**Kick-off: automatic burette with its own 2 L reservoir**

Water and food laboratories titrate all day with silver nitrate and iodine. Light spoils both, and refilling an ordinary burette by funnel wastes time and solution. We want a burette that refills from its own supply bottle and sets its own zero.

**Volume and cost:** 2,000 a year, at a works cost of about €140 complete.

**Measuring**
- 100 mL in 0.2 mL divisions, correct to 0.2 mL over the full scale, with the tube itself holding that from 15 to 30 °C.
- Lines at most 0.3 mm wide (ISO 385) and at least 1 mm apart.
- Zero repeats within 0.1 mL, without adjustment by the user.
- A full tube runs out within 2 minutes.

**Use**
- Stands on the bench without stand or clamp, at most 1,200 mm high and 1.6 kg empty.
- The bottle holds 2 L, and a full refill still works with 250 mL left in it.
- Refilled by hand, with no mains supply: at most 20 strokes and 60 N.
- The tap holds any setting and turns with 0.2 N m at most. It survives a careless 10 N sideways push.
- A vessel 105 mm high and 70 mm wide fits under the outlet.
- Comes apart for washing without tools.

**Contact and fit**
- Whatever touches the solution must neither react with nor take up silver nitrate or iodine, and must shield them from light while the level stays readable.
- The bottle's neck takes the laboratories' 29/32 ground ware (ISO 383: 29.2 to 26.0 mm over 32 mm).

**Our shop** is a scientific glassworks that also moulds small plastic parts. We have no rubber press, and there is money for one bottle mould only.

**Design reasoning**

## What the brief sets

Two limits squeeze the measuring tube. A narrow bore makes a tall scale, and a wide one crowds the lines. Refilling means lifting solution about a metre by hand: 1.03 m × 9.81 = 10 kPa at the worst. I design the air side for 15 kPa.

The mechanical loads are small but fall on brittle parts: a 10 N knock at the tap, finger torque on its key, and the lowering of a long tube through a narrow neck.

## Where the solution goes

| Choice | Taken | Alternative | Why it loses |
|---|---|---|---|
| Reservoir | Below, carrying the burette | Above, feeding by gravity | Puts over 2 kg on top of a slender tube and needs a stand |
| Lifting | Air pressed into the bottle by a rubber bulb | Liquid pump | Its seals and valves would touch the solution |
| Zeroing | Siphon back through the filling tube | Overflow cup | Needs a second tube down to the bottle |
| Filling tube | Outside, behind the scale | Inside the measuring tube | A 7 mm tube in the 15 mm bore stretches the scale from 566 to 723 mm, and the height to about 1,210 mm |
| Glass body | Ten pieces fused into one | Ground joints between them | Each joint adds two ground faces, against the cost aim |

The user covers a vent with a finger and pumps. Pressure drives solution up a dip tube, through a transfer chamber and riser, and down a nozzle in the tube's head. When the level is just over the nozzle's mouth, the finger lifts. The riser then siphons the excess back until air enters the nozzle.

## A scale between too tall and too fine

At 15 mm bore, 100 mL stands 100,000 / 176.7 = 566 mm high, and each division is 1.13 mm. A 16 mm bore gives 0.995 mm, which misses the 1 mm limit. A 13 mm bore adds 187 mm and takes the product to 1,240 mm.

The tube is glass because acrylic would grow by about 0.2 mL in 100 mL over 10 °C; borosilicate grows by less than 0.02 mL. Amber glass shields the solution and still shows the level.

A ready-made scale cannot hold 0.2 mL. A bore only 0.02 mm off gives 2 × 0.02 / 15 = 0.27%, or 0.27 mL. Each scale is therefore divided on its own finished burette, from the zero that its siphon leaves and from weighed water. The lines lie in beds 0.05 mm deep and 0.26 mm wide, and none runs right round.

## The bottle and its last quarter litre

The bottle is 135 mm across, and 2 L stands 154 mm deep in it. Its side wall is 3 mm; 5 mm would add about 300 g and break the mass limit. At 15 kPa the 4 mm floor, taken as a simply supported plate, sees 1.24 × 0.015 × (64.5 / 4)² = 4.8 MPa, under the 7 MPa usually allowed for borosilicate glass.

The dip tube ends 6 mm over the floor and leaves about 63 mL. A first fill takes about 130 mL, so 195 mL is enough. With a 15 mm gap the need would be about 310 mL, over the limit of 250.

A 22 mm guard tube surrounds all but the last 11 mm of the dip tube while it is lowered through the neck. A 6 mm hole in the guard, about 50 mm above the full level, lets air pass between adapter and bottle. Without it, pressure left in the bottle would push solution up the guard and out of the vent.

## A tap that hangs out over the bench

The outlet must clear the bottle by half a vessel's width. The arm puts the tip 113 mm from the bottle's axis and 116 mm above the bench.

That reach makes the arm a lever. A 10 N side push at the tap acts 153 mm from the foot. On 11 mm tube with a 5 mm bore (section modulus 125 mm³) that is 12 MPa in bending, or about 13 MPa with the twist. A 9 mm tube of the same bore would see nearly twice that.

## A key that stays tight

PTFE would need no grease, but iodine soaks into it, so the key is glass, lapped into its own barrel on a 1:10 taper.

The key needs a steady pull. A rigid nut would lose it as the taper beds in, so a soft silicone O-ring, 8 × 3 mm, sits under the nut. Squeezed 0.4 mm, it pulls with an estimated 10 N. The taper turns this into 10 / 0.05 = 200 N on the seat. At a grease friction of 0.07 the torque is 0.07 × 200 × 8.45 = 118 N mm, plus about 20 at the washer.

The washer sits on two flats of the key's tail and turns with it, so turning the key does not unwind the nut.

## What the glassblowers make, and what we buy

| Pieces | Material | Process | What it asks of the shape |
|---|---|---|---|
| Bottle | Amber glass | Blown in the one mould, socket ground | Round heel, heavy neck |
| Adapter, measuring tube | Amber glass | Glass lathe, from tube; cone ground | Even walls, round corners |
| Nozzle, head vent, air branch, jet | Amber glass | Drawn and blown in the flame | Walls of at least 1.2 mm |
| Riser, delivery arm | Amber glass | Flame-bent tube; the riser's bridges from 4 mm rod | Bend radius of at least 1.5 diameters |
| Dip tube | Amber glass | Cut from drawn tube | Stock section |
| Barrel, key | Amber glass | Tooled hot, ground, lapped as a pair | Taper open at both ends, seams far from the seat |
| Nut, washer | PP | Injection moulding | Even walls; an unscrewing core for the nut |
| O-ring | Silicone | Bought | Standard size |
| Pump bulb, check valves, bladder, net, hose | Rubber, PP, cord | Bought as one unit | 5.5 mm hose bore |

With no rubber press, moulds for a bulb and a bladder would have to be paid for outside; a complete double bellows serves the cost aim. Riser, dip tube, nozzle and head vent all start from the same 7 mm tube.

## Heat first, measure last

1. Seal the nozzle into the measuring tube's head and fuse on the head vent.
2. Seal the dip tube into the adapter and add the air branch.
3. Fuse the measuring tube to the adapter, then the riser at both ends and at its seven bridges.
4. Fuse on arm, barrel and jet, and anneal the whole.
5. With a temporary key in the barrel, find the siphon's zero, weigh the delivered water, divide the scale, enamel and fire it.
6. Lap and grease the key; add washer, O-ring and nut.
7. Grease the cone, lower the burette into the bottle and push on the hose.

## Check against the brief

| Target | Verdict |
|---|---|
| 100 mL in 0.2 mL divisions, within 0.2 mL | 500 divisions; accuracy to be tested on each burette |
| Tube holds its volume, 15 to 30 °C | Met: less than 0.03 mL over the 15 °C, against 0.2 mL |
| Lines 0.3 mm wide at most, 1 mm apart | Met: 0.26 and 1.13 mm |
| Zero within 0.1 mL | To be tested; it allows 0.57 mm of level |
| Runs out in 2 minutes | To be tested; 40 s without flow losses |
| No stand; 1,200 mm; 1.6 kg | Met without the wide foot still due: stands on its bottle, 1,053 mm, 1.4 kg. With the foot, the mass is to be checked; 1.6 − 1.4 = 0.2 kg is left for it and the heavier arm, which adds about 0.02 kg |
| 2 L; refill with 250 mL left | Met: needs about 195 mL |
| 20 strokes, 60 N | To be tested; estimated 8 to 15 strokes at about 35 N |
| Tap holds its setting, 0.2 N m | To be tested; about 0.14 N m worked |
| 10 N side push | Missed: when the bottle is not held, about 3 N (empty) to 8 N (full) at the tap can tip it. The arm itself, at about 13 MPa, is over the 7 MPa allowed: it needs heavier tube, 14 mm on the same bore for about 6 MPa, and then a test |
| Vessel 105 × 70 mm | Met without the wide foot: 10 mm to spare above and beside it, which the foot must respect |
| Apart without tools | Met: key, burette and bottle part by hand |
| Contact and light | Met by the amber glass; the trace of grease on key and cone is to be tested with iodine |
| 29/32 neck | Met: drawn 29.2 to 26.0 mm over 32 mm |
| €140 at 2,000 a year | Not costed, which must be done before release; served by the bought bellows, the fused body and the shared tube |

Weak spots, all still open (the model lacks the springs, the wide foot, the heavier arm and the closer bridges):
- At 15 kPa, filling pressure lifts the cone with about 10 N, against a burette weight of about 4 N. Friction holds the rest with little in reserve, so one hand must hold the joint while the other pumps. Hooks on both halves take springs, which must go on every burette before release. The bottle's lip stands in the straight line between the hooks, so the springs' way past it has to be worked out; whether they hold the cone, and the bottle bears the pressure, at the hardest squeeze of the bulb is to be tested.
- The burette is tall for its base, which stands on a ring 99 mm across. Full, it weighs 33 N and tips at 33 × 49.5 / 213 = 8 N at the tap, and at under 2 N near the top, so the bottle must be steadied by hand. Before release it needs a wide foot of at most 0.18 kg that grips the bottle, stands 10 N at the tap when empty and leaves the vessel its place, at the cost of bench room. With about 15 N on it, the foot must reach at least 10 × 213 / 15 = 142 mm from the axis; a shape that is stiff enough at that mass, and its hold on the glass, have to be worked out.
- A full hand's push of about 50 N would probably break the arm. The buyer must be asked whether it needs a guard.
- The riser stands 1 mm from the measuring tube. Alone, it would close that gap at about 6 N, so seven glass bridges join the two, 90 mm apart, or about a hand's breadth. A 30 N squeeze midway between two bridges puts 30 × 90 / 8 = 338 N mm on the riser, or about 12 MPa. That is too much as well, so they must stand closer; 45 mm gives about 6 MPa. Whether the bridges take the squeeze of a hand round both, and whether the bore stays true where they are fused on, is to be tested; until then the burette must be gripped by its adapter.
- Ground faces left together in alkali or an oven will jam, so the instructions must tell the user to part them first.
- Lapping a bed for every line is slower and dearer than printing on plain glass; the costing must show whether €140 bears it.

design.py (build123d, millimetres) builds the pieces and their assembly, and ends with product, the parts list, where each made piece names the folder of its shop programs. Its other words: bodies: what moves as one, the first standing still; joins: how the copies of a body hold; joints: a tree, each at 0 in the pose drawn; holds_by: the pair that keeps a setting, or hand, or load; loose: taken away before the rest moves; stops: copies that meet at the end of a range; order: each copy with the way it comes from, and how far; show: about six seconds of the product at work; comes_out: pulls right out; yearly: how many are made in a year; spec: the ratings, loads, sizes and flows of such a product; turn: leaves its place by turning.

FILE: design.py
"""Amber automatic burette, 100 mL, on a 2 L reservoir, with a rubber double bulb."""
from math import cos, pi, radians, sin, tan

from build123d import *


def step(start, length, angle):
    """The point that lies length from start, at an angle above the horizontal."""
    return start[0] + length * cos(radians(angle)), start[1] + length * sin(radians(angle))


def toward(start, angle):
    """A place at (x, z) whose z axis points at an angle above +x."""
    return Pos(start[0], 0, start[1]) * Rot(0, 90 - angle, 0)


def at(place, x=0, y=0, z=0):
    return tuple((place * Pos(x, y, z)).position)


def way(place, x=0, y=0, z=1):
    return tuple(Vector(at(place, x, y, z)) - place.position)


def plain(d, end, start=0):
    """The outline of a cylinder. Outlines are rows of (r, z), or (r, z, corner radius)."""
    return [(d / 2, start), (d / 2, end)]


def inside(outer, wall):
    """The room within an outline; it runs on past an open end."""
    points = [Vector(row[:2]) for row in outer]
    ways = [(b - a).normalized() for a, b in zip(points, points[1:])]
    rows = []
    for row, point, a, b in zip(outer, points, ways[:1] + ways, ways + ways[-1:]):
        moved = point + Vector(-a.Y - b.Y, a.X + b.X) * wall / (1 + a.dot(b))
        rows.append((moved.X, moved.Y, *(r - wall if a.cross(b).Z > 0 else r + wall for r in row[2:])))
    return [(rows[0][0], outer[0][1] - 1), *rows, (rows[-1][0], outer[-1][1] + 1)]


def stub(place, d, wall, start, end):
    """A short side tube, to which another piece is fused: its place, outline and room."""
    return place, plain(d, end, start), plain(d - 2 * wall, end + 1, start - 1)


FRONT = -90  # the side that carries the scales
DRAFT = 1
THIN_D, THIN_WALL, THIN_BEND = 7, 1.25, 12  # tubing of riser, dip tube, nozzle and vent
THIN_R = THIN_D / 2
# Open glass rims are fire-polished and fused seams flow round; both are drawn square

# Ground joint NS 29/32 (ISO 383); the two glass hooks of each half stand in line, for retaining springs
TAPER = 1 / 20  # 1:10 on the diameter
CONE_R, CONE_L = 14.6, 32
CONE_END_R = CONE_R - CONE_L * TAPER
CONE_SPARE = 3  # the cone is ground on past the socket's mouth, so that a small one can sink and still seat
HOOK = [(0, 0), (2.4, 0, 1.5), (1.4, 13, 1.2), (0, 13)]
HOOK_RISE, HOOK_TURNS = 63, (-35, 145)

# Bottle
BOTTLE_R, BOTTLE_H, NECK_R, LIP_R, SHOULDER_Z, HEEL, SHOULDER = 67.5, 260, 22, 25.5, 168, 18, 32
BOTTLE_WALL, BOTTLE_FLOOR, PUSH_UP = 3, 5, 1  # it stands on a ring, and its shoulder thickens toward the neck
ROOM_R, SEAT_Z = BOTTLE_R - BOTTLE_WALL, BOTTLE_H - 1
SOCKET = [(CONE_END_R, SEAT_Z - CONE_L), (CONE_R, SEAT_Z)]
BOTTLE = [(0, PUSH_UP), (36, PUSH_UP, 20), (44, 0, 20), (BOTTLE_R, 0, HEEL), (BOTTLE_R, SHOULDER_Z, SHOULDER), (NECK_R, 225, 6), (NECK_R, 252, 1),
          (LIP_R, 253, 3), (LIP_R, BOTTLE_H, 3.5), (0, BOTTLE_H)]
BOTTLE_ROOM = [(0, BOTTLE_FLOOR), (ROOM_R, BOTTLE_FLOOR, HEEL - BOTTLE_WALL), (ROOM_R, SHOULDER_Z - 1, SHOULDER - BOTTLE_WALL), (20, 219.5, 6),
               (CONE_END_R + 1, SEAT_Z - CONE_L - 2), *SOCKET, (CONE_R + 2, BOTTLE_H + 1)]
BOTTLE_HOOKS = [(Rot(0, 0, turn) * toward((NECK_R - 1, 248), -HOOK_RISE), HOOK, None) for turn in HOOK_TURNS]
HEEL_ML = 18  # what the round heel displaces
BOTTLE_LEVELS = [BOTTLE_FLOOR + (ml + HEEL_ML) * 1000 / (pi * ROOM_R**2) for ml in range(400, 1801, 200)]
BOTTLE_MARK_DEPTH, BOTTLE_MARK_ROOT, BOTTLE_MARK_ARC, SPINE_W, SPINE_DEPTH = 0.2, 0.5, 18, 0.8, 0.1  # shallow beds for the enamel
SPINE_X, SPINE_Y = step((0, 0), BOTTLE_R - SPINE_DEPTH, FRONT - BOTTLE_MARK_ARC / 2)

# Air branch: a tee with the finger vent at its end, and a leg with a hose olive
BRANCH_D, BRANCH_L, LEG_D, LEG_L, LEG_PLACE = 9, 31, 8, 44, toward((0, 24), 16)
BRANCH_WALL, OLIVE_D, OLIVE_NECK_D, OLIVE_BORE = 2, 7, 6, 3
HOSE_D, HOSE_BORE, HOSE_ON = 7.5, 5.5, 12  # stretched over olive and neck
BRANCH_R = BRANCH_D / 2
BRANCH = [(BRANCH_R, 0), (BRANCH_R, 7, 6), (5.5, 11, 5), (BRANCH_R, 15, 6), (BRANCH_R, BRANCH_L - 2, 2), (5, BRANCH_L)]
LEG = [(LEG_D / 2, 0), (LEG_D / 2, 22, 10), (OLIVE_NECK_D / 2, LEG_L - HOSE_ON, 10), (OLIVE_NECK_D / 2, LEG_L - 8, 3), (OLIVE_D / 2, LEG_L - 6, 2), (2.7, LEG_L)]
LEG_ROOM = [*plain(LEG_D - 2 * BRANCH_WALL, 22), *plain(OLIVE_BORE, LEG_L + 1, LEG_L - HOSE_ON)]
BRANCH_ARMS = [(LEG_PLACE, LEG, LEG_ROOM)]

# Adapter, from the wide end of its cone: guard tube, cone, air chamber, ring seal, transfer chamber
ADAPTER_R, ADAPTER_H, TRANSFER_R, RING_SEAL_Z, GUARD_R, GUARD_L = 15, 82, 10, 67, 11, 237
ADAPTER_WALL, GUARD_WALL, AIR_HOLE_D, AIR_HOLE_Z = 2, 1.5, 6, -46
DIP_CLEAR = 6  # the dip tube runs on past its guard, to this height over the bottle's floor
DIP_L = SEAT_Z + RING_SEAL_Z - BOTTLE_FLOOR - DIP_CLEAR
CONE = [(CONE_R + z * TAPER, z) for z in (-CONE_L, CONE_SPARE)]
ADAPTER = [(GUARD_R, -GUARD_L), (GUARD_R, -CONE_L - 5), *CONE, (ADAPTER_R, CONE_SPARE + 2), (ADAPTER_R, RING_SEAL_Z - 6, 9),
           (TRANSFER_R, RING_SEAL_Z, 3), (TRANSFER_R, ADAPTER_H)]
ADAPTER_ROOM = [(GUARD_R - GUARD_WALL, -GUARD_L - 1), (GUARD_R - GUARD_WALL, -CONE_L - 4.5), (CONE_END_R - ADAPTER_WALL, -CONE_L),
                (ADAPTER_R - ADAPTER_WALL, CONE_SPARE + 2), (ADAPTER_R - ADAPTER_WALL, RING_SEAL_Z - 6.5, 7), (9.5, RING_SEAL_Z - ADAPTER_WALL, 2),
                *plain(THIN_D, RING_SEAL_Z, RING_SEAL_Z - ADAPTER_WALL),
                (TRANSFER_R - ADAPTER_WALL, RING_SEAL_Z, 2), (TRANSFER_R - ADAPTER_WALL, ADAPTER_H + 1)]
RISER_TURN, RISER_ROOT_Z, RISER_RISE, RISER_STUB, BRANCH_STUB = 50, 72, 15, 14, 18
RISER_PLACE, BRANCH_PLACE = Rot(0, 0, RISER_TURN) * toward((0, RISER_ROOT_Z), RISER_RISE), toward((0, 56), -6)
ADAPTER_ARMS = [stub(RISER_PLACE, THIN_D, THIN_WALL, 6, RISER_STUB), stub(BRANCH_PLACE, BRANCH_D, BRANCH_WALL, 8, BRANCH_STUB),
                *((Rot(0, 0, turn) * toward((ADAPTER_R - 1, 27), HOOK_RISE), HOOK, None) for turn in HOOK_TURNS)]

# Delivery arm, from the underside of the measuring tube's foot
ARM_D, ARM_BEND = 11, 35
ARM_WALL, FOOT_WALL = 3, 2.5  # heavy glass carries the stopcock
ARM_ROOT, ARM_RISE, ARM_STUB, ARM_REACH, ARM_DROP, JET_LEAN = (0, 15), 212, 18, 122, 50, 3
ARM_PLACE, ARM_KNEE = toward(ARM_ROOT, ARM_RISE), step(ARM_ROOT, ARM_REACH, ARM_RISE)
ARM_PATH = [step(ARM_ROOT, ARM_STUB, ARM_RISE), ARM_KNEE, step(ARM_KNEE, -ARM_DROP, 90 - JET_LEAN)]

# Head vent, from the corner of its elbow
VENT_ROOT, VENT_RISE, VENT_STUB, VENT_ELBOW = (0, 653), 140, 21, 7.5
VENT_PLACE = toward(VENT_ROOT, VENT_RISE)
VENT = [(THIN_R, VENT_ELBOW), (THIN_R, 18, 2), (11, 26, 7), (4.2, 33.5, 2), (6, 41)]
VENT_PATH = [step((0, 0), -VENT_ELBOW, VENT_RISE), (0, 0), (0, VENT_ELBOW)]

# Measuring tube, from the underside of its foot: 100 mL in 500 divisions
TUBE_R, TUBE_WALL, FOOT_R, ZERO_Z, CROWN_Z = 9, 1.5, 11.5, 601, 679  # precision-bore tubing
FLOOR_Z, FLOOR_T = 8.5, 3  # the floor lies above the lip of the arm's bore, so that the foot drains
UNDERSIDE = [(0, FLOOR_Z - FLOOR_T), (TRANSFER_R - ADAPTER_WALL, FLOOR_Z - FLOOR_T, 5), (TRANSFER_R - ADAPTER_WALL, 0)]
TUBE_SIDE = [(TRANSFER_R, 0), (FOOT_R, 4, 8), (FOOT_R, 18, 20), (TUBE_R, 28, 20), (TUBE_R, 629, 80), (15, 664, 12),
             (THIN_R + TUBE_WALL, CROWN_Z - 2, 3), (THIN_R + TUBE_WALL, CROWN_Z)]
TUBE = UNDERSIDE + TUBE_SIDE
TUBE_ROOM = [(0, FLOOR_Z), (FOOT_R - FOOT_WALL, FLOOR_Z, 2.5), (FOOT_R - FOOT_WALL, 18, 20), *inside(TUBE_SIDE, TUBE_WALL)[4:]]
TUBE_ARMS = [stub(ARM_PLACE, ARM_D, ARM_WALL, 6, ARM_STUB), stub(VENT_PLACE, THIN_D, THIN_WALL, 8, VENT_STUB)]
VOLUME_ML, DIVISIONS = 100, 500
SCALE_L = VOLUME_ML * 1000 / (pi * (TUBE_R - TUBE_WALL) ** 2)  # nominal, as is ZERO_Z: each burette's own are found with water once it is fused
MARK_DEPTH, MARK_ROOT = 0.05, 0.2  # enamel lines under 0.3 wide (ISO 385), in a shallow round bed that leaves the wall its strength
MAIN_ARC, LONG_ARC, SHORT_ARC = 180, 50, 28  # lines at every 2, 1 and 0.2 mL, all clear of the riser
MARK_ARCS = [SHORT_ARC if n % 5 else LONG_ARC if n % 10 else MAIN_ARC for n in range(DIVISIONS + 1)]

# Zero nozzle, from its mouth, which is level with the zero line; its bead rests on the crown for the ring seal
NOZZLE_L, NOZZLE_R, MOUTH_D, BEAD_Z = 84, 2.5, 2, CROWN_Z - ZERO_Z
NOZZLE_STEM = [(MOUTH_D / 2 + THIN_WALL, 0), (NOZZLE_R, 12, 20), (NOZZLE_R, 55, 20), (THIN_R, 68, 20)]
NOZZLE = [*NOZZLE_STEM, (THIN_R, BEAD_Z), (THIN_R + TUBE_WALL, BEAD_Z), (THIN_R + TUBE_WALL, BEAD_Z + 1, 1.5), (THIN_R, BEAD_Z + 3, 3), (THIN_R, NOZZLE_L)]
NOZZLE_ROOM = [(MOUTH_D / 2, -1), *((r - THIN_WALL, *rest) for r, *rest in NOZZLE_STEM), (THIN_R - THIN_WALL, NOZZLE_L + 1)]

# Riser, from the underside of the foot
RISER_OFFSET, LOOP_W, LOOP_Z, RISER_ROOT = 13.5, 2 * THIN_BEND, 698, (0, RISER_ROOT_Z - ADAPTER_H)
BRIDGE_D, BRIDGE_ZS = 4, range(60, 601, 90)  # glass bridges to the measuring tube, a hand's breadth apart and behind the scale
BRIDGE = plain(BRIDGE_D, RISER_OFFSET - THIN_R + 1, TUBE_R - 0.5)  # ends within the riser's wall, clear of its bore
RISER_PATH = [step(RISER_ROOT, RISER_STUB, RISER_RISE), step(RISER_ROOT, 38, RISER_RISE), (RISER_OFFSET, 32), (RISER_OFFSET, 627),
              (LOOP_W, 660), (LOOP_W, LOOP_Z), (0, LOOP_Z), (0, ZERO_Z + NOZZLE_L)]

# Stopcock, from its cross bore: z toward the handle, x up the arm. Ground taper 18.8/38, 1:10
COCK_TURN, BARREL_HALF, SMALL_RIM_R, LARGE_RIM_R, INLET_R, INLET_L, JET_D, TIP_DROP = -30, 19, 12, 14.5, 4.75, 28, 8, 98
OUTLET_L = 45  # a long side tube keeps the jet's seam away from the ground seat
JET_L = TIP_DROP - OUTLET_L
KEY_R, KEY_BORE, PORT_D, TIP_BORE = 8.45, 1.5, 3, 1
UP_ARM, DOWN_JET = Rot(0, 90, 0), Rot(0, -90, 0)
BARREL = [(0, -BARREL_HALF), (SMALL_RIM_R, -BARREL_HALF, 1.5), (SMALL_RIM_R, -14.5, 2), (10.8, -13, 2), (12.2, 11, 2),
          (LARGE_RIM_R, 13, 2.5), (LARGE_RIM_R, BARREL_HALF, 2.5), (0, BARREL_HALF)]
BARREL_ROOM = [(KEY_R + z * TAPER, z) for z in (-BARREL_HALF - 1, BARREL_HALF + 1)]
INLET = [(INLET_R, 0), (INLET_R, 20, 8), (ARM_D / 2, INLET_L - 2, 8), (ARM_D / 2, INLET_L)]
INLET_ROOM = [(PORT_D / 2, 0), (PORT_D / 2, 13, 8), (ARM_D / 2 - ARM_WALL, INLET_L - 2, 4), (ARM_D / 2 - ARM_WALL, INLET_L + 1)]
BARREL_ARMS = [(UP_ARM, INLET, INLET_ROOM), (DOWN_JET, plain(JET_D, OUTLET_L), plain(PORT_D, OUTLET_L + 1))]
JET_NECK = JET_L - 24
JET = [(JET_D / 2, 0), (JET_D / 2, JET_NECK, 60), (1.8, JET_L)]
JET_ROOM = [(PORT_D / 2, -1), (PORT_D / 2, JET_NECK, 60), *plain(TIP_BORE, JET_L + 1, JET_L)]

# Key, washer, O-ring and nut
TAIL_D, TAIL_PITCH, TAIL_FLAT, TAIL_FILLET, KEY_SMALL = 8, 1.5, 3.5, 1, -15  # round thread with two ground flats
KEY_LARGE, BOSS_R, KEY_END, HANDLE_Z, HANDLE_HALF = 21, 7, 42.5, 36, 25
WASHER_D, WASHER_T, NUT_D, NUT_H, NUT_FLUTES, FLUTE_D = 20, 3, 19, 11, 12, 2.4
NUT_BOSS_D, NUT_WEB, NUT_RIM = 12, 2, 2.2
WASHER_PLAY, FLAT_PLAY = 0.25, 0.05  # the flat washer goes on either way round, and turns with the key
RING_BORE, RING_CORD, RING_SQUEEZE = TAIL_D, 3, 0.4  # the key's spring, of soft silicone (40 Shore A): 10 N at a squeeze of 13%
RING_GAP = RING_CORD - RING_SQUEEZE
WASHER_Z = -BARREL_HALF - WASHER_T
NUT_Z = WASHER_Z - RING_GAP
TAIL_END, FLAT_END = NUT_Z - NUT_H + 0.5, KEY_SMALL - TAIL_FILLET
PLUG = [(KEY_R + z * TAPER, z) for z in (KEY_SMALL, KEY_LARGE)]
KEY = [(0, TAIL_END), (TAIL_D / 2, TAIL_END, 0.8), (TAIL_D / 2, KEY_SMALL, TAIL_FILLET), *PLUG, (8.5, 24, 3), (4.5, 27, 3), (BOSS_R, 33, 4), (BOSS_R, KEY_END, 5), (0, KEY_END)]
HANDLE_SIDE = [(4.6, 8, 20), (5.7, HANDLE_HALF, 4), (0, HANDLE_HALF)]
HANDLE = [(r, -z, *corner) for r, z, *corner in reversed(HANDLE_SIDE)] + HANDLE_SIDE
HANDLE_PLACE = Pos(0, 0, HANDLE_Z) * UP_ARM
TAIL_THREAD = {"male": True, "d": TAIL_D, "pitch": TAIL_PITCH, "from": [0, 0, TAIL_END], "to": [0, 0, WASHER_Z]}
NUT_THREAD = {"male": False, "d": TAIL_D, "pitch": TAIL_PITCH, "from": [0, 0, 0], "to": [0, 0, NUT_H]}

# The double bellows is bought whole: two check valves, pump bulb, bladder, net and hose
# Check valves, from the nose, along the flow; the rubber necks sit in the waist between two barbs
VALVE_L, WAIST_D, WAIST_FROM, WAIST_TO, BARB_D = 19, 8.8, 3, 10, 10
VALVE_SEAT, SEAT_T, VALVE_PORT, CHAMBER_D = 9, 1.5, 2.2, 6.8
DISC_D, DISC_T, DISC_LIFT, FLANGE_D, FLANGE_T, SLOT = 5.2, 1, 1.5, 8, 1.5, 2
RETAINER_L = VALVE_L - VALVE_SEAT - DISC_T - DISC_LIFT
HOUSING = [(3.3, 0), (BARB_D / 2, WAIST_FROM), *plain(WAIST_D, WAIST_TO, WAIST_FROM), (BARB_D / 2, WAIST_TO), (4.3, VALVE_L)]
HOUSING_ROOM = [*plain(2 * VALVE_PORT, VALVE_SEAT - SEAT_T), *plain(VALVE_PORT, VALVE_SEAT, VALVE_SEAT - SEAT_T), *plain(CHAMBER_D, VALVE_L, VALVE_SEAT)]
RETAINER = [*plain(CHAMBER_D, RETAINER_L), *plain(FLANGE_D, RETAINER_L + FLANGE_T, RETAINER_L)]

# Pump bulb, from its middle, along the flow; its necks are stretched over the valves
BULB_R, BULB_NECK_R, BULB_INLET, BULB_OUTLET = 22, 6.1, -30, 44.5
BULB_WALL, GROOVE_R, NECK_LIP = 2.2, 4.5, (WAIST_TO - WAIST_FROM) / 2  # each barb of the outlet valve hooks behind a lip
NECK_BORE_R, LIP_Z = BULB_NECK_R - BULB_WALL, BULB_OUTLET - NECK_LIP
BULB = [(BULB_NECK_R, BULB_INLET), (BULB_NECK_R, -24.5, 2), (BULB_R, -14, 21), (BULB_R, 13, 24), (BULB_NECK_R, 28, 4), (BULB_NECK_R, BULB_OUTLET)]
BULB_ROOM = [*inside(BULB, BULB_WALL)[:-2], (NECK_BORE_R, LIP_Z - 2), (GROOVE_R, LIP_Z), *plain(2 * NECK_BORE_R, BULB_OUTLET + 1, LIP_Z)]

# Bladder and net, from the bladder's middle: a seamless dipped bag, which swells until the meshes have opened
BLADDER_Z, BLADDER_R, BLADDER_HALF, BLADDER_CORNER = 80, 25, 27, 9
BLADDER_WALL, BLADDER_TAIL, HOSE_IN, NECK_GRIP = 0.5, 42, 12, 0.3  # the hose reaches in under the net's tie
BLADDER_TAIL_R, FRONT_LIP_Z = HOSE_D / 2 + 1, BULB_OUTLET + NECK_LIP - BLADDER_Z
BLADDER = [(BULB_NECK_R, BULB_OUTLET - BLADDER_Z), (BULB_NECK_R, -BLADDER_HALF - 3, 2), (BLADDER_R, -BLADDER_HALF, BLADDER_CORNER),
           (BLADDER_R, BLADDER_HALF, BLADDER_CORNER), (BLADDER_TAIL_R, BLADDER_HALF + 3, 2), (BLADDER_TAIL_R, BLADDER_TAIL)]
BLADDER_ROOM = [*plain(WAIST_D - NECK_GRIP, FRONT_LIP_Z, FRONT_LIP_Z - NECK_LIP - 1), *plain(BARB_D - NECK_GRIP, -BLADDER_HALF - 2.6, FRONT_LIP_Z),
                *inside(BLADDER, BLADDER_WALL)[3:5], *plain(HOSE_D, BLADDER_TAIL + 1, BLADDER_HALF + 2.6)]
CORD_D, KNOT_D, TIE_D, TIE_Z, MESHES = 2.6, 4.4, 3.6, 33.5, 10
NET_ROUNDS = [(16.5, 30.3), (24.5, 27), (27.6, 18.5), (27.4, 9.5), (27.4, 0)]  # radius and place of the knots, from one end to the middle

# Places in the product
ADAPTER_AT = Pos(0, 0, SEAT_Z)
DIP_AT = ADAPTER_AT * Pos(0, 0, RING_SEAL_Z - DIP_L)
FOOT_AT = ADAPTER_AT * Pos(0, 0, ADAPTER_H)
RISER_AT = FOOT_AT * Rot(0, 0, RISER_TURN)
BRANCH_AT = ADAPTER_AT * BRANCH_PLACE * Pos(0, 0, BRANCH_STUB)
OLIVE_AT = BRANCH_AT * LEG_PLACE * Pos(0, 0, LEG_L)
COCK_AT = FOOT_AT * toward(ARM_PATH[-1], 90 - JET_LEAN) * Pos(0, 0, -INLET_L) * Rot(0, 0, COCK_TURN) * Plane((0, 0, 0), (0, 0, 1), (1, 0, 0)).location
JET_AT = COCK_AT * DOWN_JET * Pos(0, 0, OUTLET_L)
BULB_AT = Pos(51, -236, 22.4) * Rot(0, 0, 41) * toward((0, 0), 5.8)  # bulb and net lie on the bench
BLADDER_AT = BULB_AT * Pos(0, 0, BLADDER_Z)
VALVES_AT = [BULB_AT * Pos(0, 0, z) for z in (BULB_INLET - WAIST_FROM, LIP_Z - WAIST_FROM)]
HOSE_WAY = [(53, 0, 238), (64, 0, 185), (83, 0, 142), (112, -2, 86), (138, -14, 39), (153, -44, 15), (165, -84, 12), (165, -124, 24)]


def turned(rows):
    """An outline, closed to the axis and revolved about z."""
    rows = [(0, rows[0][1])] * (rows[0][0] > 0) + rows + [(0, rows[-1][1])] * (rows[-1][0] > 0)
    with BuildPart(mode=Mode.PRIVATE) as body:
        with BuildSketch(Plane.XZ) as half:
            Polygon(*(row[:2] for row in rows), align=None)
            for r, z, radius in (row for row in rows if len(row) == 3):
                fillet(half.vertices().sort_by_distance((r, z))[0], radius)
        revolve(axis=Axis.Z)
    return body.part


def hollow(outer, room, arms=()):
    """A hollow round body with its side tubes and hooks."""
    with BuildPart(mode=Mode.PRIVATE) as body:
        add([turned(outer), *(place * turned(outline) for place, outline, _ in arms)])
        add([turned(room), *(place * turned(bore) for place, _, bore in arms if bore)], mode=Mode.SUBTRACT)
    return body.part


def bent(points, radius, d, wall):
    """A tube through (x, z) points, bent at each of them."""
    with BuildPart(mode=Mode.PRIVATE) as tube:
        with BuildLine(Plane.XZ) as path:
            FilletPolyline(*points, radius=radius)
        with BuildSketch(Plane(path.line @ 0, z_dir=path.line % 0)):
            Circle(d / 2)
            Circle(d / 2 - wall, mode=Mode.SUBTRACT)
        sweep(path=path.line)
    return tube.part


def mark(r, z, depth, root, arc):
    """The shallow, round bed of a graduation line, over an arc of a round wall's front."""
    section = Face(Wire.make_circle(root, Plane((r - depth + root, 0, z), z_dir=(0, 1, 0))))
    return Rot(0, 0, FRONT - arc / 2) * Solid.revolve(section, arc, Axis.Z)


def graduation(zero=ZERO_Z, length=SCALE_L):
    """Height and arc of each line of the measuring tube."""
    return [(zero - n * length / DIVISIONS, arc) for n, arc in enumerate(MARK_ARCS)]


def make_bottle():
    with BuildPart() as bottle:
        add(hollow(BOTTLE, BOTTLE_ROOM, BOTTLE_HOOKS))
        add([mark(BOTTLE_R, z, BOTTLE_MARK_DEPTH, BOTTLE_MARK_ROOT, BOTTLE_MARK_ARC) for z in BOTTLE_LEVELS], mode=Mode.SUBTRACT)
        with Locations((SPINE_X, SPINE_Y, BOTTLE_LEVELS[0])):  # upright line of the scale
            Box(SPINE_W, 1, BOTTLE_LEVELS[-1] - BOTTLE_LEVELS[0], align=(Align.CENTER, Align.MAX, Align.MIN), mode=Mode.SUBTRACT)
    return bottle.part


def make_adapter():
    with BuildPart() as adapter:
        add(hollow(ADAPTER, ADAPTER_ROOM, ADAPTER_ARMS))
        with BuildSketch(Plane.XZ), Locations((0, AIR_HOLE_Z)):  # lets the air out of the guard into the bottle
            Circle(AIR_HOLE_D / 2)
        extrude(amount=-CONE_R, mode=Mode.SUBTRACT)
    return adapter.part


def make_dip_tube():
    with BuildPart() as tube:
        with BuildSketch():
            Circle(THIN_R)
            Circle(THIN_R - THIN_WALL, mode=Mode.SUBTRACT)
        extrude(amount=DIP_L)
    return tube.part


def make_air_branch():
    return hollow(BRANCH, inside(BRANCH, BRANCH_WALL), BRANCH_ARMS)


def make_measuring_tube():
    pitch = SCALE_L / DIVISIONS
    with BuildPart() as tube:
        add(hollow(TUBE, TUBE_ROOM, TUBE_ARMS))
        with BuildSketch(*(Plane.XY.offset(z - pitch / 2) for z, _ in graduation()[::20])):  # the graduated wall, in short lengths that keep its faces simple
            Circle(TUBE_R)
            Circle(TUBE_R - TUBE_WALL / 2, mode=Mode.SUBTRACT)
        extrude(amount=10 * pitch, clean=False)
        add([mark(TUBE_R, z, MARK_DEPTH, MARK_ROOT, arc) for z, arc in graduation()], mode=Mode.SUBTRACT, clean=False)
    return tube.part


def make_zero_nozzle():
    return hollow(NOZZLE, NOZZLE_ROOM)


def make_head_vent():
    with BuildPart() as vent:
        add(hollow(VENT, inside(VENT, THIN_WALL)))
        add(bent(VENT_PATH, THIN_BEND, THIN_D, THIN_WALL))
    return vent.part


def make_riser():
    with BuildPart() as riser:
        add([bent(RISER_PATH, THIN_BEND, THIN_D, THIN_WALL), *(toward((0, z), 0) * turned(BRIDGE) for z in BRIDGE_ZS)])
        Cylinder(TUBE_R, ZERO_Z + BRIDGE_D, align=(Align.CENTER, Align.CENTER, Align.MIN), mode=Mode.SUBTRACT)  # the bridges sit on the measuring tube's round wall
    return riser.part


def make_delivery_arm():
    return bent(ARM_PATH, ARM_BEND, ARM_D, ARM_WALL)


def make_barrel():
    return hollow(BARREL, BARREL_ROOM, BARREL_ARMS)


def make_jet():
    return hollow(JET, JET_ROOM)


def make_key():
    with BuildPart() as key:
        add([turned(KEY), HANDLE_PLACE * turned(HANDLE)])
        Cylinder(KEY_BORE / 2, 3 * KEY_R, rotation=(0, 90, 0), mode=Mode.SUBTRACT)  # in line with the handle
        with PolarLocations(TAIL_FLAT, 2), Locations((0, 0, FLAT_END)):  # flats that drive the washer
            Box(TAIL_D, TAIL_D, KEY_SMALL - TAIL_END, align=(Align.MIN, Align.CENTER, Align.MAX), mode=Mode.SUBTRACT)
    return key.part


def make_washer():
    with BuildPart() as washer:
        with BuildSketch():
            Circle(WASHER_D / 2)
        extrude(amount=WASHER_T)
        with BuildSketch():
            Circle(TAIL_D / 2 + WASHER_PLAY)
            Rectangle(2 * (TAIL_FLAT + FLAT_PLAY), WASHER_D, mode=Mode.INTERSECT)
        extrude(amount=WASHER_T, mode=Mode.SUBTRACT)
    return washer.part


def make_o_ring():
    with BuildPart() as ring:
        Torus((RING_BORE + RING_CORD) / 2, RING_CORD / 2)
    return ring.part


def make_nut():
    lean = NUT_H * tan(radians(DRAFT))
    with BuildPart() as nut:
        add(hollow([(NUT_D / 2, 0), (NUT_D / 2 - lean, NUT_H, 1.5), (0, NUT_H)], plain(TAIL_D, NUT_H)))
        with BuildSketch(Plane.XY.offset(NUT_H)):  # cored out to even walls
            Circle(NUT_D / 2 - NUT_RIM)
            Circle(NUT_BOSS_D / 2, mode=Mode.SUBTRACT)
        extrude(amount=NUT_WEB - NUT_H, taper=DRAFT / 2, mode=Mode.SUBTRACT)
        fillet(nut.edges().filter_by_position(Axis.Z, NUT_WEB - 0.1, NUT_WEB + 0.1).filter_by(GeomType.CIRCLE), NUT_WEB / 4)
        with PolarLocations(NUT_D / 2, NUT_FLUTES, start_angle=180 / NUT_FLUTES):
            Cone(FLUTE_D / 2, FLUTE_D / 2 + lean, NUT_H, align=(Align.CENTER, Align.CENTER, Align.MIN), mode=Mode.SUBTRACT)
    return nut.part


def make_valve_housing():
    return hollow(HOUSING, HOUSING_ROOM)


def make_valve_disc():
    return turned(plain(DISC_D, DISC_T))


def make_valve_retainer():
    with BuildPart() as retainer:
        add(hollow(RETAINER, plain(VALVE_PORT, RETAINER_L + FLANGE_T)))
        with BuildSketch():  # slot that passes the air behind the lifted disc
            Rectangle(FLANGE_D, SLOT)
        extrude(amount=SLOT, mode=Mode.SUBTRACT)
    return retainer.part


def make_pump_bulb():
    return hollow(BULB, BULB_ROOM)


def make_bladder():
    return hollow(BLADDER, BLADDER_ROOM)


def make_net():
    """Staggered rounds of knots, each corded to two of the next round, and drawn to a tie at either neck."""
    def ring(r, z, stagger):
        return [Vector(r, 0, z).rotate(Axis.Z, (n + stagger / 2) * 360 / MESHES) for n in range(MESHES)]

    def cord(a, b, sunk):
        along = (b - a).normalized()
        return Solid.make_cylinder(CORD_D / 2, (b - a).length - 2 * sunk, Plane(a + along * sunk, z_dir=along))

    rounds = [ring(r, z, k + 1) for k, (r, z) in enumerate([(r, -z) for r, z in NET_ROUNDS] + NET_ROUNDS[-2::-1])]
    ties = [(BULB_NECK_R + TIE_D / 2, -TIE_Z, 1), (BLADDER_TAIL_R + TIE_D / 2, TIE_Z, len(rounds))]
    knots = [Pos(point) * Solid.make_sphere(KNOT_D / 2) for points in rounds for point in points]
    meshes = [cord(a[n], b[n - side], KNOT_D / 3) for a, b in zip(rounds, rounds[1:]) for n in range(MESHES) for side in (0, 1)]
    ends = [cord(a, b, 0.3) for r, z, k in ties for a, b in zip(ring(r, z, k), rounds[k - 1])]
    with BuildPart() as net:
        add([*knots, *(Pos(0, 0, z) * Solid.make_torus(r, TIE_D / 2) for r, z, _ in ties), *meshes, *ends], clean=False)
    return net.part


def make_hose():
    top = [at(OLIVE_AT, z=z) for z in (-HOSE_ON, 2)]
    tail = [at(BLADDER_AT, z=BLADDER_TAIL + z) for z in (2, -HOSE_IN)]
    with BuildPart() as hose:
        with BuildLine() as path:
            Line(*top)
            Spline(top[1], *HOSE_WAY, tail[0], tangents=[way(OLIVE_AT), way(BLADDER_AT, z=-1)])
            Line(*tail)
        with BuildSketch(Plane(top[0], z_dir=way(OLIVE_AT))):
            Circle(HOSE_D / 2)
            Circle(HOSE_BORE / 2, mode=Mode.SUBTRACT)
        sweep(path=path.line)
    return hose.part


if __name__ == "__main__":
    housing, disc, retainer = make_valve_housing(), make_valve_disc(), make_valve_retainer()
    assembly = Compound(children=[
        make_bottle(),  # Bottle-1
        ADAPTER_AT * make_adapter(),  # Adapter-1
        DIP_AT * make_dip_tube(),  # Dip tube-1
        BRANCH_AT * make_air_branch(),  # Air branch-1
        FOOT_AT * make_measuring_tube(),  # Measuring tube-1
        FOOT_AT * Pos(0, 0, ZERO_Z) * make_zero_nozzle(),  # Zero nozzle-1
        FOOT_AT * Pos(at(VENT_PLACE, z=VENT_STUB + VENT_ELBOW)) * make_head_vent(),  # Head vent-1
        RISER_AT * make_riser(),  # Riser-1
        FOOT_AT * make_delivery_arm(),  # Delivery arm-1
        COCK_AT * make_barrel(),  # Barrel-1
        JET_AT * make_jet(),  # Jet-1
        COCK_AT * make_key(),  # Key-1
        COCK_AT * Pos(0, 0, WASHER_Z) * make_washer(),  # Washer-1
        COCK_AT * Pos(0, 0, WASHER_Z - RING_GAP / 2) * make_o_ring(),  # O-ring-1
        COCK_AT * Pos(0, 0, NUT_Z) * Rot(180, 0, 0) * make_nut(),  # Nut-1
        BULB_AT * make_pump_bulb(),  # Pump bulb-1
        *[place * housing for place in VALVES_AT],  # Valve housing
        *[place * Pos(0, 0, VALVE_SEAT) * disc for place in VALVES_AT],  # Valve disc
        *[place * Pos(0, 0, VALVE_L - RETAINER_L) * retainer for place in VALVES_AT],  # Valve retainer
        BLADDER_AT * make_bladder(),  # Bladder-1
        BLADDER_AT * make_net(),  # Net-1
        make_hose(),  # Hose-1
    ])

FUSED = ["Adapter", "Dip tube", "Air branch", "Measuring tube", "Zero nozzle", "Head vent", "Riser", "Delivery arm", "Barrel", "Jet"]
SEAMS = [("Zero nozzle", "Measuring tube"), ("Head vent", "Measuring tube"), ("Dip tube", "Adapter"), ("Air branch", "Adapter"), ("Measuring tube", "Adapter"),
         ("Riser", "Adapter"), ("Riser", "Zero nozzle"), ("Riser", "Measuring tube"), ("Delivery arm", "Measuring tube"), ("Barrel", "Delivery arm"), ("Jet", "Barrel")]
VALVES = {1: "inlet", 2: "outlet"}
BELLOWS = ["Hose-1", "Bladder-1", "Net-1", "Pump bulb-1", *(f"Valve {part}-{n}" for part in ("housing", "retainer") for n in VALVES)]
KEY_OUT, NUT_OUT, FLOW = way(COCK_AT), way(COCK_AT, z=-1), way(BULB_AT)
LIFT, HOSE_OFF, NUT_OFF, NUT_TIGHT, FILL_BAR = 260, HOSE_ON + 2, -8 * 360, 90, 0.15
NUT_TOUCH = -360 * RING_SQUEEZE / TAIL_PITCH
LOOP_TOP = at(RISER_AT, LOOP_W / 2, 0, LOOP_Z)
ON_KEY = {"joint": "key", "grip": "Key-1", "at": at(COCK_AT, z=HANDLE_Z), "hold": "Barrel-1", "by": [["Key-1", "Barrel-1"], ["Washer-1", "Barrel-1"], "grease"]}
ON_CONE = {"joint": "lift.slide", "grip": "Adapter-1", "at": at(ADAPTER_AT, 0, -ADAPTER_R, 16), "hold": "Bottle-1", "by": [["Adapter-1", "Bottle-1"], "grease"]}


def made(name, material, finish, **more):
    return name, {"folder": name.lower().replace(" ", "_"), "material": material, "finish": finish, **more}


def of_bellows(name, material, finish, grams, **more):
    return name, {"bought": "rubber double bellows with net and hose, for automatic burettes", "material": material, "finish": finish, "grams": grams, **more}


product = {
    "name": "Amber automatic burette, 100 mL, with 2 L reservoir",
    "yearly": 2000,
    "pieces": dict([
        *(made(name, "amber glass", "amber glass") for name in ["Bottle", *FUSED]),  # amber borosilicate, as is the key
        made("Key", "amber glass", "amber glass", threads=[TAIL_THREAD]),
        made("Washer", "PP", "#3a2230 plastic"),
        made("Nut", "PP", "#1558a8 plastic", threads=[NUT_THREAD]),
        ("O-ring", {"bought": f"ORING {RING_BORE}x{RING_CORD} silicone 40 Shore A", "material": "silicone", "finish": "black rubber"}),
        of_bellows("Pump bulb", "rubber NR", "#e2482a rubber", 16),
        *(of_bellows(name, "PP", "white plastic", 0.5) for name in ("Valve housing", "Valve retainer")),
        of_bellows("Valve disc", "rubber NR", "black rubber", 0.03),
        of_bellows("Bladder", "rubber NR", "#d9744c rubber", 6),
        of_bellows("Net", "fabric", "#14501e fabric", 6),
        of_bellows("Hose", "rubber NR", "#b5402f rubber", 10, tube=HOSE_D, flexible=True),
    ]),
    "bodies": {
        "bottle": ["Bottle-1"],
        "burette": [f"{name}-1" for name in FUSED],
        "key": ["Key-1", "Washer-1", "O-ring-1"],
        "nut": ["Nut-1"],
        "bellows": BELLOWS,
        **{f"{name} disc": [f"Valve disc-{n}"] for n, name in VALVES.items()},
    },
    "joins": [
        *([f"{a}-1", f"{b}-1", "weld"] for a, b in SEAMS),  # fused in the flame
        *([f"Valve retainer-{n}", f"Valve housing-{n}", "press"] for n in VALVES),
        *([f"Valve housing-{n}", "Pump bulb-1", "press"] for n in VALVES),  # the rubber is stretched over a barb
        ["Bladder-1", "Valve housing-2", "press"],  # stretched over a barb and tied behind it
    ],
    "joints": [
        {"name": "lift", "type": "turn-slide", "on": "bottle", "moves": "burette", "at": at(ADAPTER_AT), "axis": [0, 0, 1], "range": {"slide": [0, LIFT], "turn": [-180, 180]},
         "comes_out": True, "holds_by": ["Adapter-1", "Bottle-1"]},
        {"name": "key", "type": "hinge", "on": "burette", "moves": "key", "at": at(COCK_AT), "axis": KEY_OUT, "holds_by": ["Key-1", "Barrel-1"]},
        {"name": "nut", "type": "screw", "on": "key", "moves": "nut", "at": at(COCK_AT), "axis": KEY_OUT, "pitch": TAIL_PITCH, "range": [NUT_OFF, NUT_TIGHT],
         "comes_out": True, "holds_by": ["O-ring-1", "Nut-1"]},
        {"name": "hose", "type": "slide", "on": "burette", "moves": "bellows", "at": at(OLIVE_AT), "axis": way(OLIVE_AT), "range": [0, HOSE_OFF],
         "loose": True, "holds_by": ["Hose-1", "Air branch-1"]},  # only the hose's end moves; the hose bends and the bellows stay on the bench
        *({"name": name, "type": "slide", "on": "bellows", "moves": f"{name} disc", "at": at(VALVES_AT[n - 1], z=VALVE_SEAT), "axis": FLOW,
           "range": [0, DISC_LIFT], "holds_by": "load"} for n, name in VALVES.items()),  # the discs float free in their chambers
    ],
    "stops": [{"joint": name, "at": lift, "between": [f"Valve disc-{n}", f"Valve {part}-{n}"]}
              for n, name in VALVES.items() for lift, part in ((0, "housing"), (DISC_LIFT, "retainer"))],
    "order": [
        {"put": ["Bottle-1"]},
        {"group": "burette", "steps": [
            {"put": ["Measuring tube-1"]},
            {"put": ["Zero nozzle-1"], "from": [0, 0, 1], "travel": NOZZLE_L},
            {"put": ["Head vent-1"], "from": way(VENT_PLACE), "travel": 20},
            {"group": "adapter", "steps": [
                {"put": ["Adapter-1"]},
                {"put": ["Dip tube-1"], "from": [0, 0, -1], "travel": DIP_L},
                {"put": ["Air branch-1"], "from": way(BRANCH_PLACE), "travel": 20}]},
            {"put": ["@adapter"], "from": [0, 0, -1], "travel": 20},
            {"put": ["Riser-1"], "from": way(RISER_PLACE), "travel": 45},
            {"put": ["Delivery arm-1"], "from": way(ARM_PLACE), "travel": 20},
            {"put": ["Barrel-1"], "from": way(JET_AT), "travel": 20},
            {"put": ["Jet-1"], "from": way(JET_AT), "travel": 20},
            {"put": ["Key-1"], "from": KEY_OUT, "travel": 60},
            *({"put": [copy], "from": NUT_OUT, "travel": 25} for copy in ("Washer-1", "O-ring-1", "Nut-1"))]},
        {"put": ["@burette"], "from": [0, 0, 1], "travel": LIFT},
        {"put": [*BELLOWS, *(f"Valve disc-{n}" for n in VALVES)], "from": way(OLIVE_AT), "travel": HOSE_OFF},
    ],
    "show": [
        {"move": {"key": 90}, "seconds": 1},
        *({"move": {"outlet": DISC_LIFT * down, "inlet": DISC_LIFT * (1 - down)}, "seconds": 0.5} for down in (1, 0, 1, 0)),
        {"move": {"key": 180, "inlet": 0}, "seconds": 1.2}, {"move": {"key": 90}, "seconds": 1}, {"move": {"key": 0}, "seconds": 1}],
    "spec": {
        "mates": [["Adapter-1", "NS 29/32 cone"], ["Bottle-1", "NS 29/32 socket"]],
        "wetted": [f"{name}-1" for name in ["Bottle", *FUSED, "Key"] if name != "Air branch"],
        "meets": ["water", "ethanol"],  # titrants dissolved in these
        "range_c": [15, 30], "bar": FILL_BAR, "size": [None, None, 1055], "grams": 1400,
        "loads": [{"in": "Bottle-1", "bar": FILL_BAR}, {"joint": "key", "newton_metres": 0.15}],
        "flows": [  # each check valve, bladder to vent, vent to bottle, bottle to the top of the siphon, siphon to zero, tube to jet
            *({"of": "air", "bar": FILL_BAR, "in": at(VALVES_AT[n - 1], z=2), "out": at(VALVES_AT[n - 1], z=VALVE_L), "open": {name: DISC_LIFT}, "shut": {name: 0}}
              for n, name in VALVES.items()),
            {"of": "air", "bar": FILL_BAR, "in": at(BLADDER_AT), "out": at(BRANCH_AT, z=BRANCH_L - 2)},
            {"of": "air", "bar": FILL_BAR, "in": at(BRANCH_AT, z=BRANCH_L - 2), "out": at(ADAPTER_AT, 0, ADAPTER_R, AIR_HOLE_Z)},
            {"of": "water", "bar": FILL_BAR, "in": at(DIP_AT, z=3), "out": LOOP_TOP, "bore": 4},
            {"of": "water", "bar": FILL_BAR, "in": LOOP_TOP, "out": at(FOOT_AT, z=ZERO_Z + 3), "bore": MOUTH_D},
            {"of": "water", "bar": 0.08, "in": at(FOOT_AT, z=ZERO_Z - 20), "out": at(JET_AT, z=JET_L - 5), "open": {"key": 0}, "shut": {"key": 90}, "bore": TIP_BORE},
        ],
        "acts": [{**act, "source": "worked"} for act in (
            {"act": "tighten the key's nut", "joint": "nut", "from": NUT_OFF, "to": 0, "grip": "Nut-1", "at": at(COCK_AT, z=NUT_Z - NUT_H / 2), "hold": "Key-1",
             "by": [["O-ring-1", "Nut-1"]], "curve": [[NUT_OFF, 3], [NUT_TOUCH, 4], [NUT_TOUCH / 2, 18], [0, 45]]},
            {"act": "ground joint", **ON_CONE, "from": LIFT, "to": 0, "curve": [[LIFT, -4], [1, -4], [0, 30]]},
            {"act": "hose on barb", "joint": "hose", "from": HOSE_OFF, "to": 0, "grip": "Hose-1", "at": at(OLIVE_AT, z=1), "hold": "Air branch-1",
             "by": [["Hose-1", "Air branch-1"]], "curve": [[HOSE_OFF, 0.5], [HOSE_ON - 1, 1], [5, 17], [0, 20]]},
            {"act": "shut the stopcock", **ON_KEY, "from": 0, "to": 90, "curve": [[0, 0], [2, 130], [6, 100], [90, 100]]},
            {"act": "cover the vent", "mate": "fingertip", "grip": "Air branch-1", "at": at(BRANCH_AT, z=BRANCH_L), "hold": "Bottle-1",
             "by": ["back pressure"], "curve": [[0, 0], [2, 2]]},  # a finger of the hand that holds the ground joint is the valve
            {"act": "squeeze the bulb", "mate": "hand", "grip": "Pump bulb-1", "at": at(BULB_AT, -BULB_R), "hold": "Adapter-1",
             "by": ["Pump bulb-1", "back pressure"], "curve": [[0, 0], [6, 15], [25, 35]]},  # the bulb folds and the bladder swells, with no joint
            {"act": "open the stopcock to dose", **ON_KEY, "from": 90, "to": 0, "curve": [[90, 0], [88, 130], [84, 100], [0, 100]]},
            {"act": "twist the cone free", **ON_CONE, "joint": "lift.turn", "from": 0, "to": 30, "curve": [[0, 0], [2, 310], [8, 100], [30, 100]]},
            {"act": "ground joint", **ON_CONE, "from": 0, "to": LIFT, "curve": [[0, 15], [1, 4], [LIFT, 4]]},
            {"act": "lift", "mate": "bench", "grip": "Bottle-1", "at": [0, -NECK_R, SEAT_Z - 20], "by": ["weight"], "curve": [[0, 0], [1, 13], [50, 13]]},
        )],
    },
}
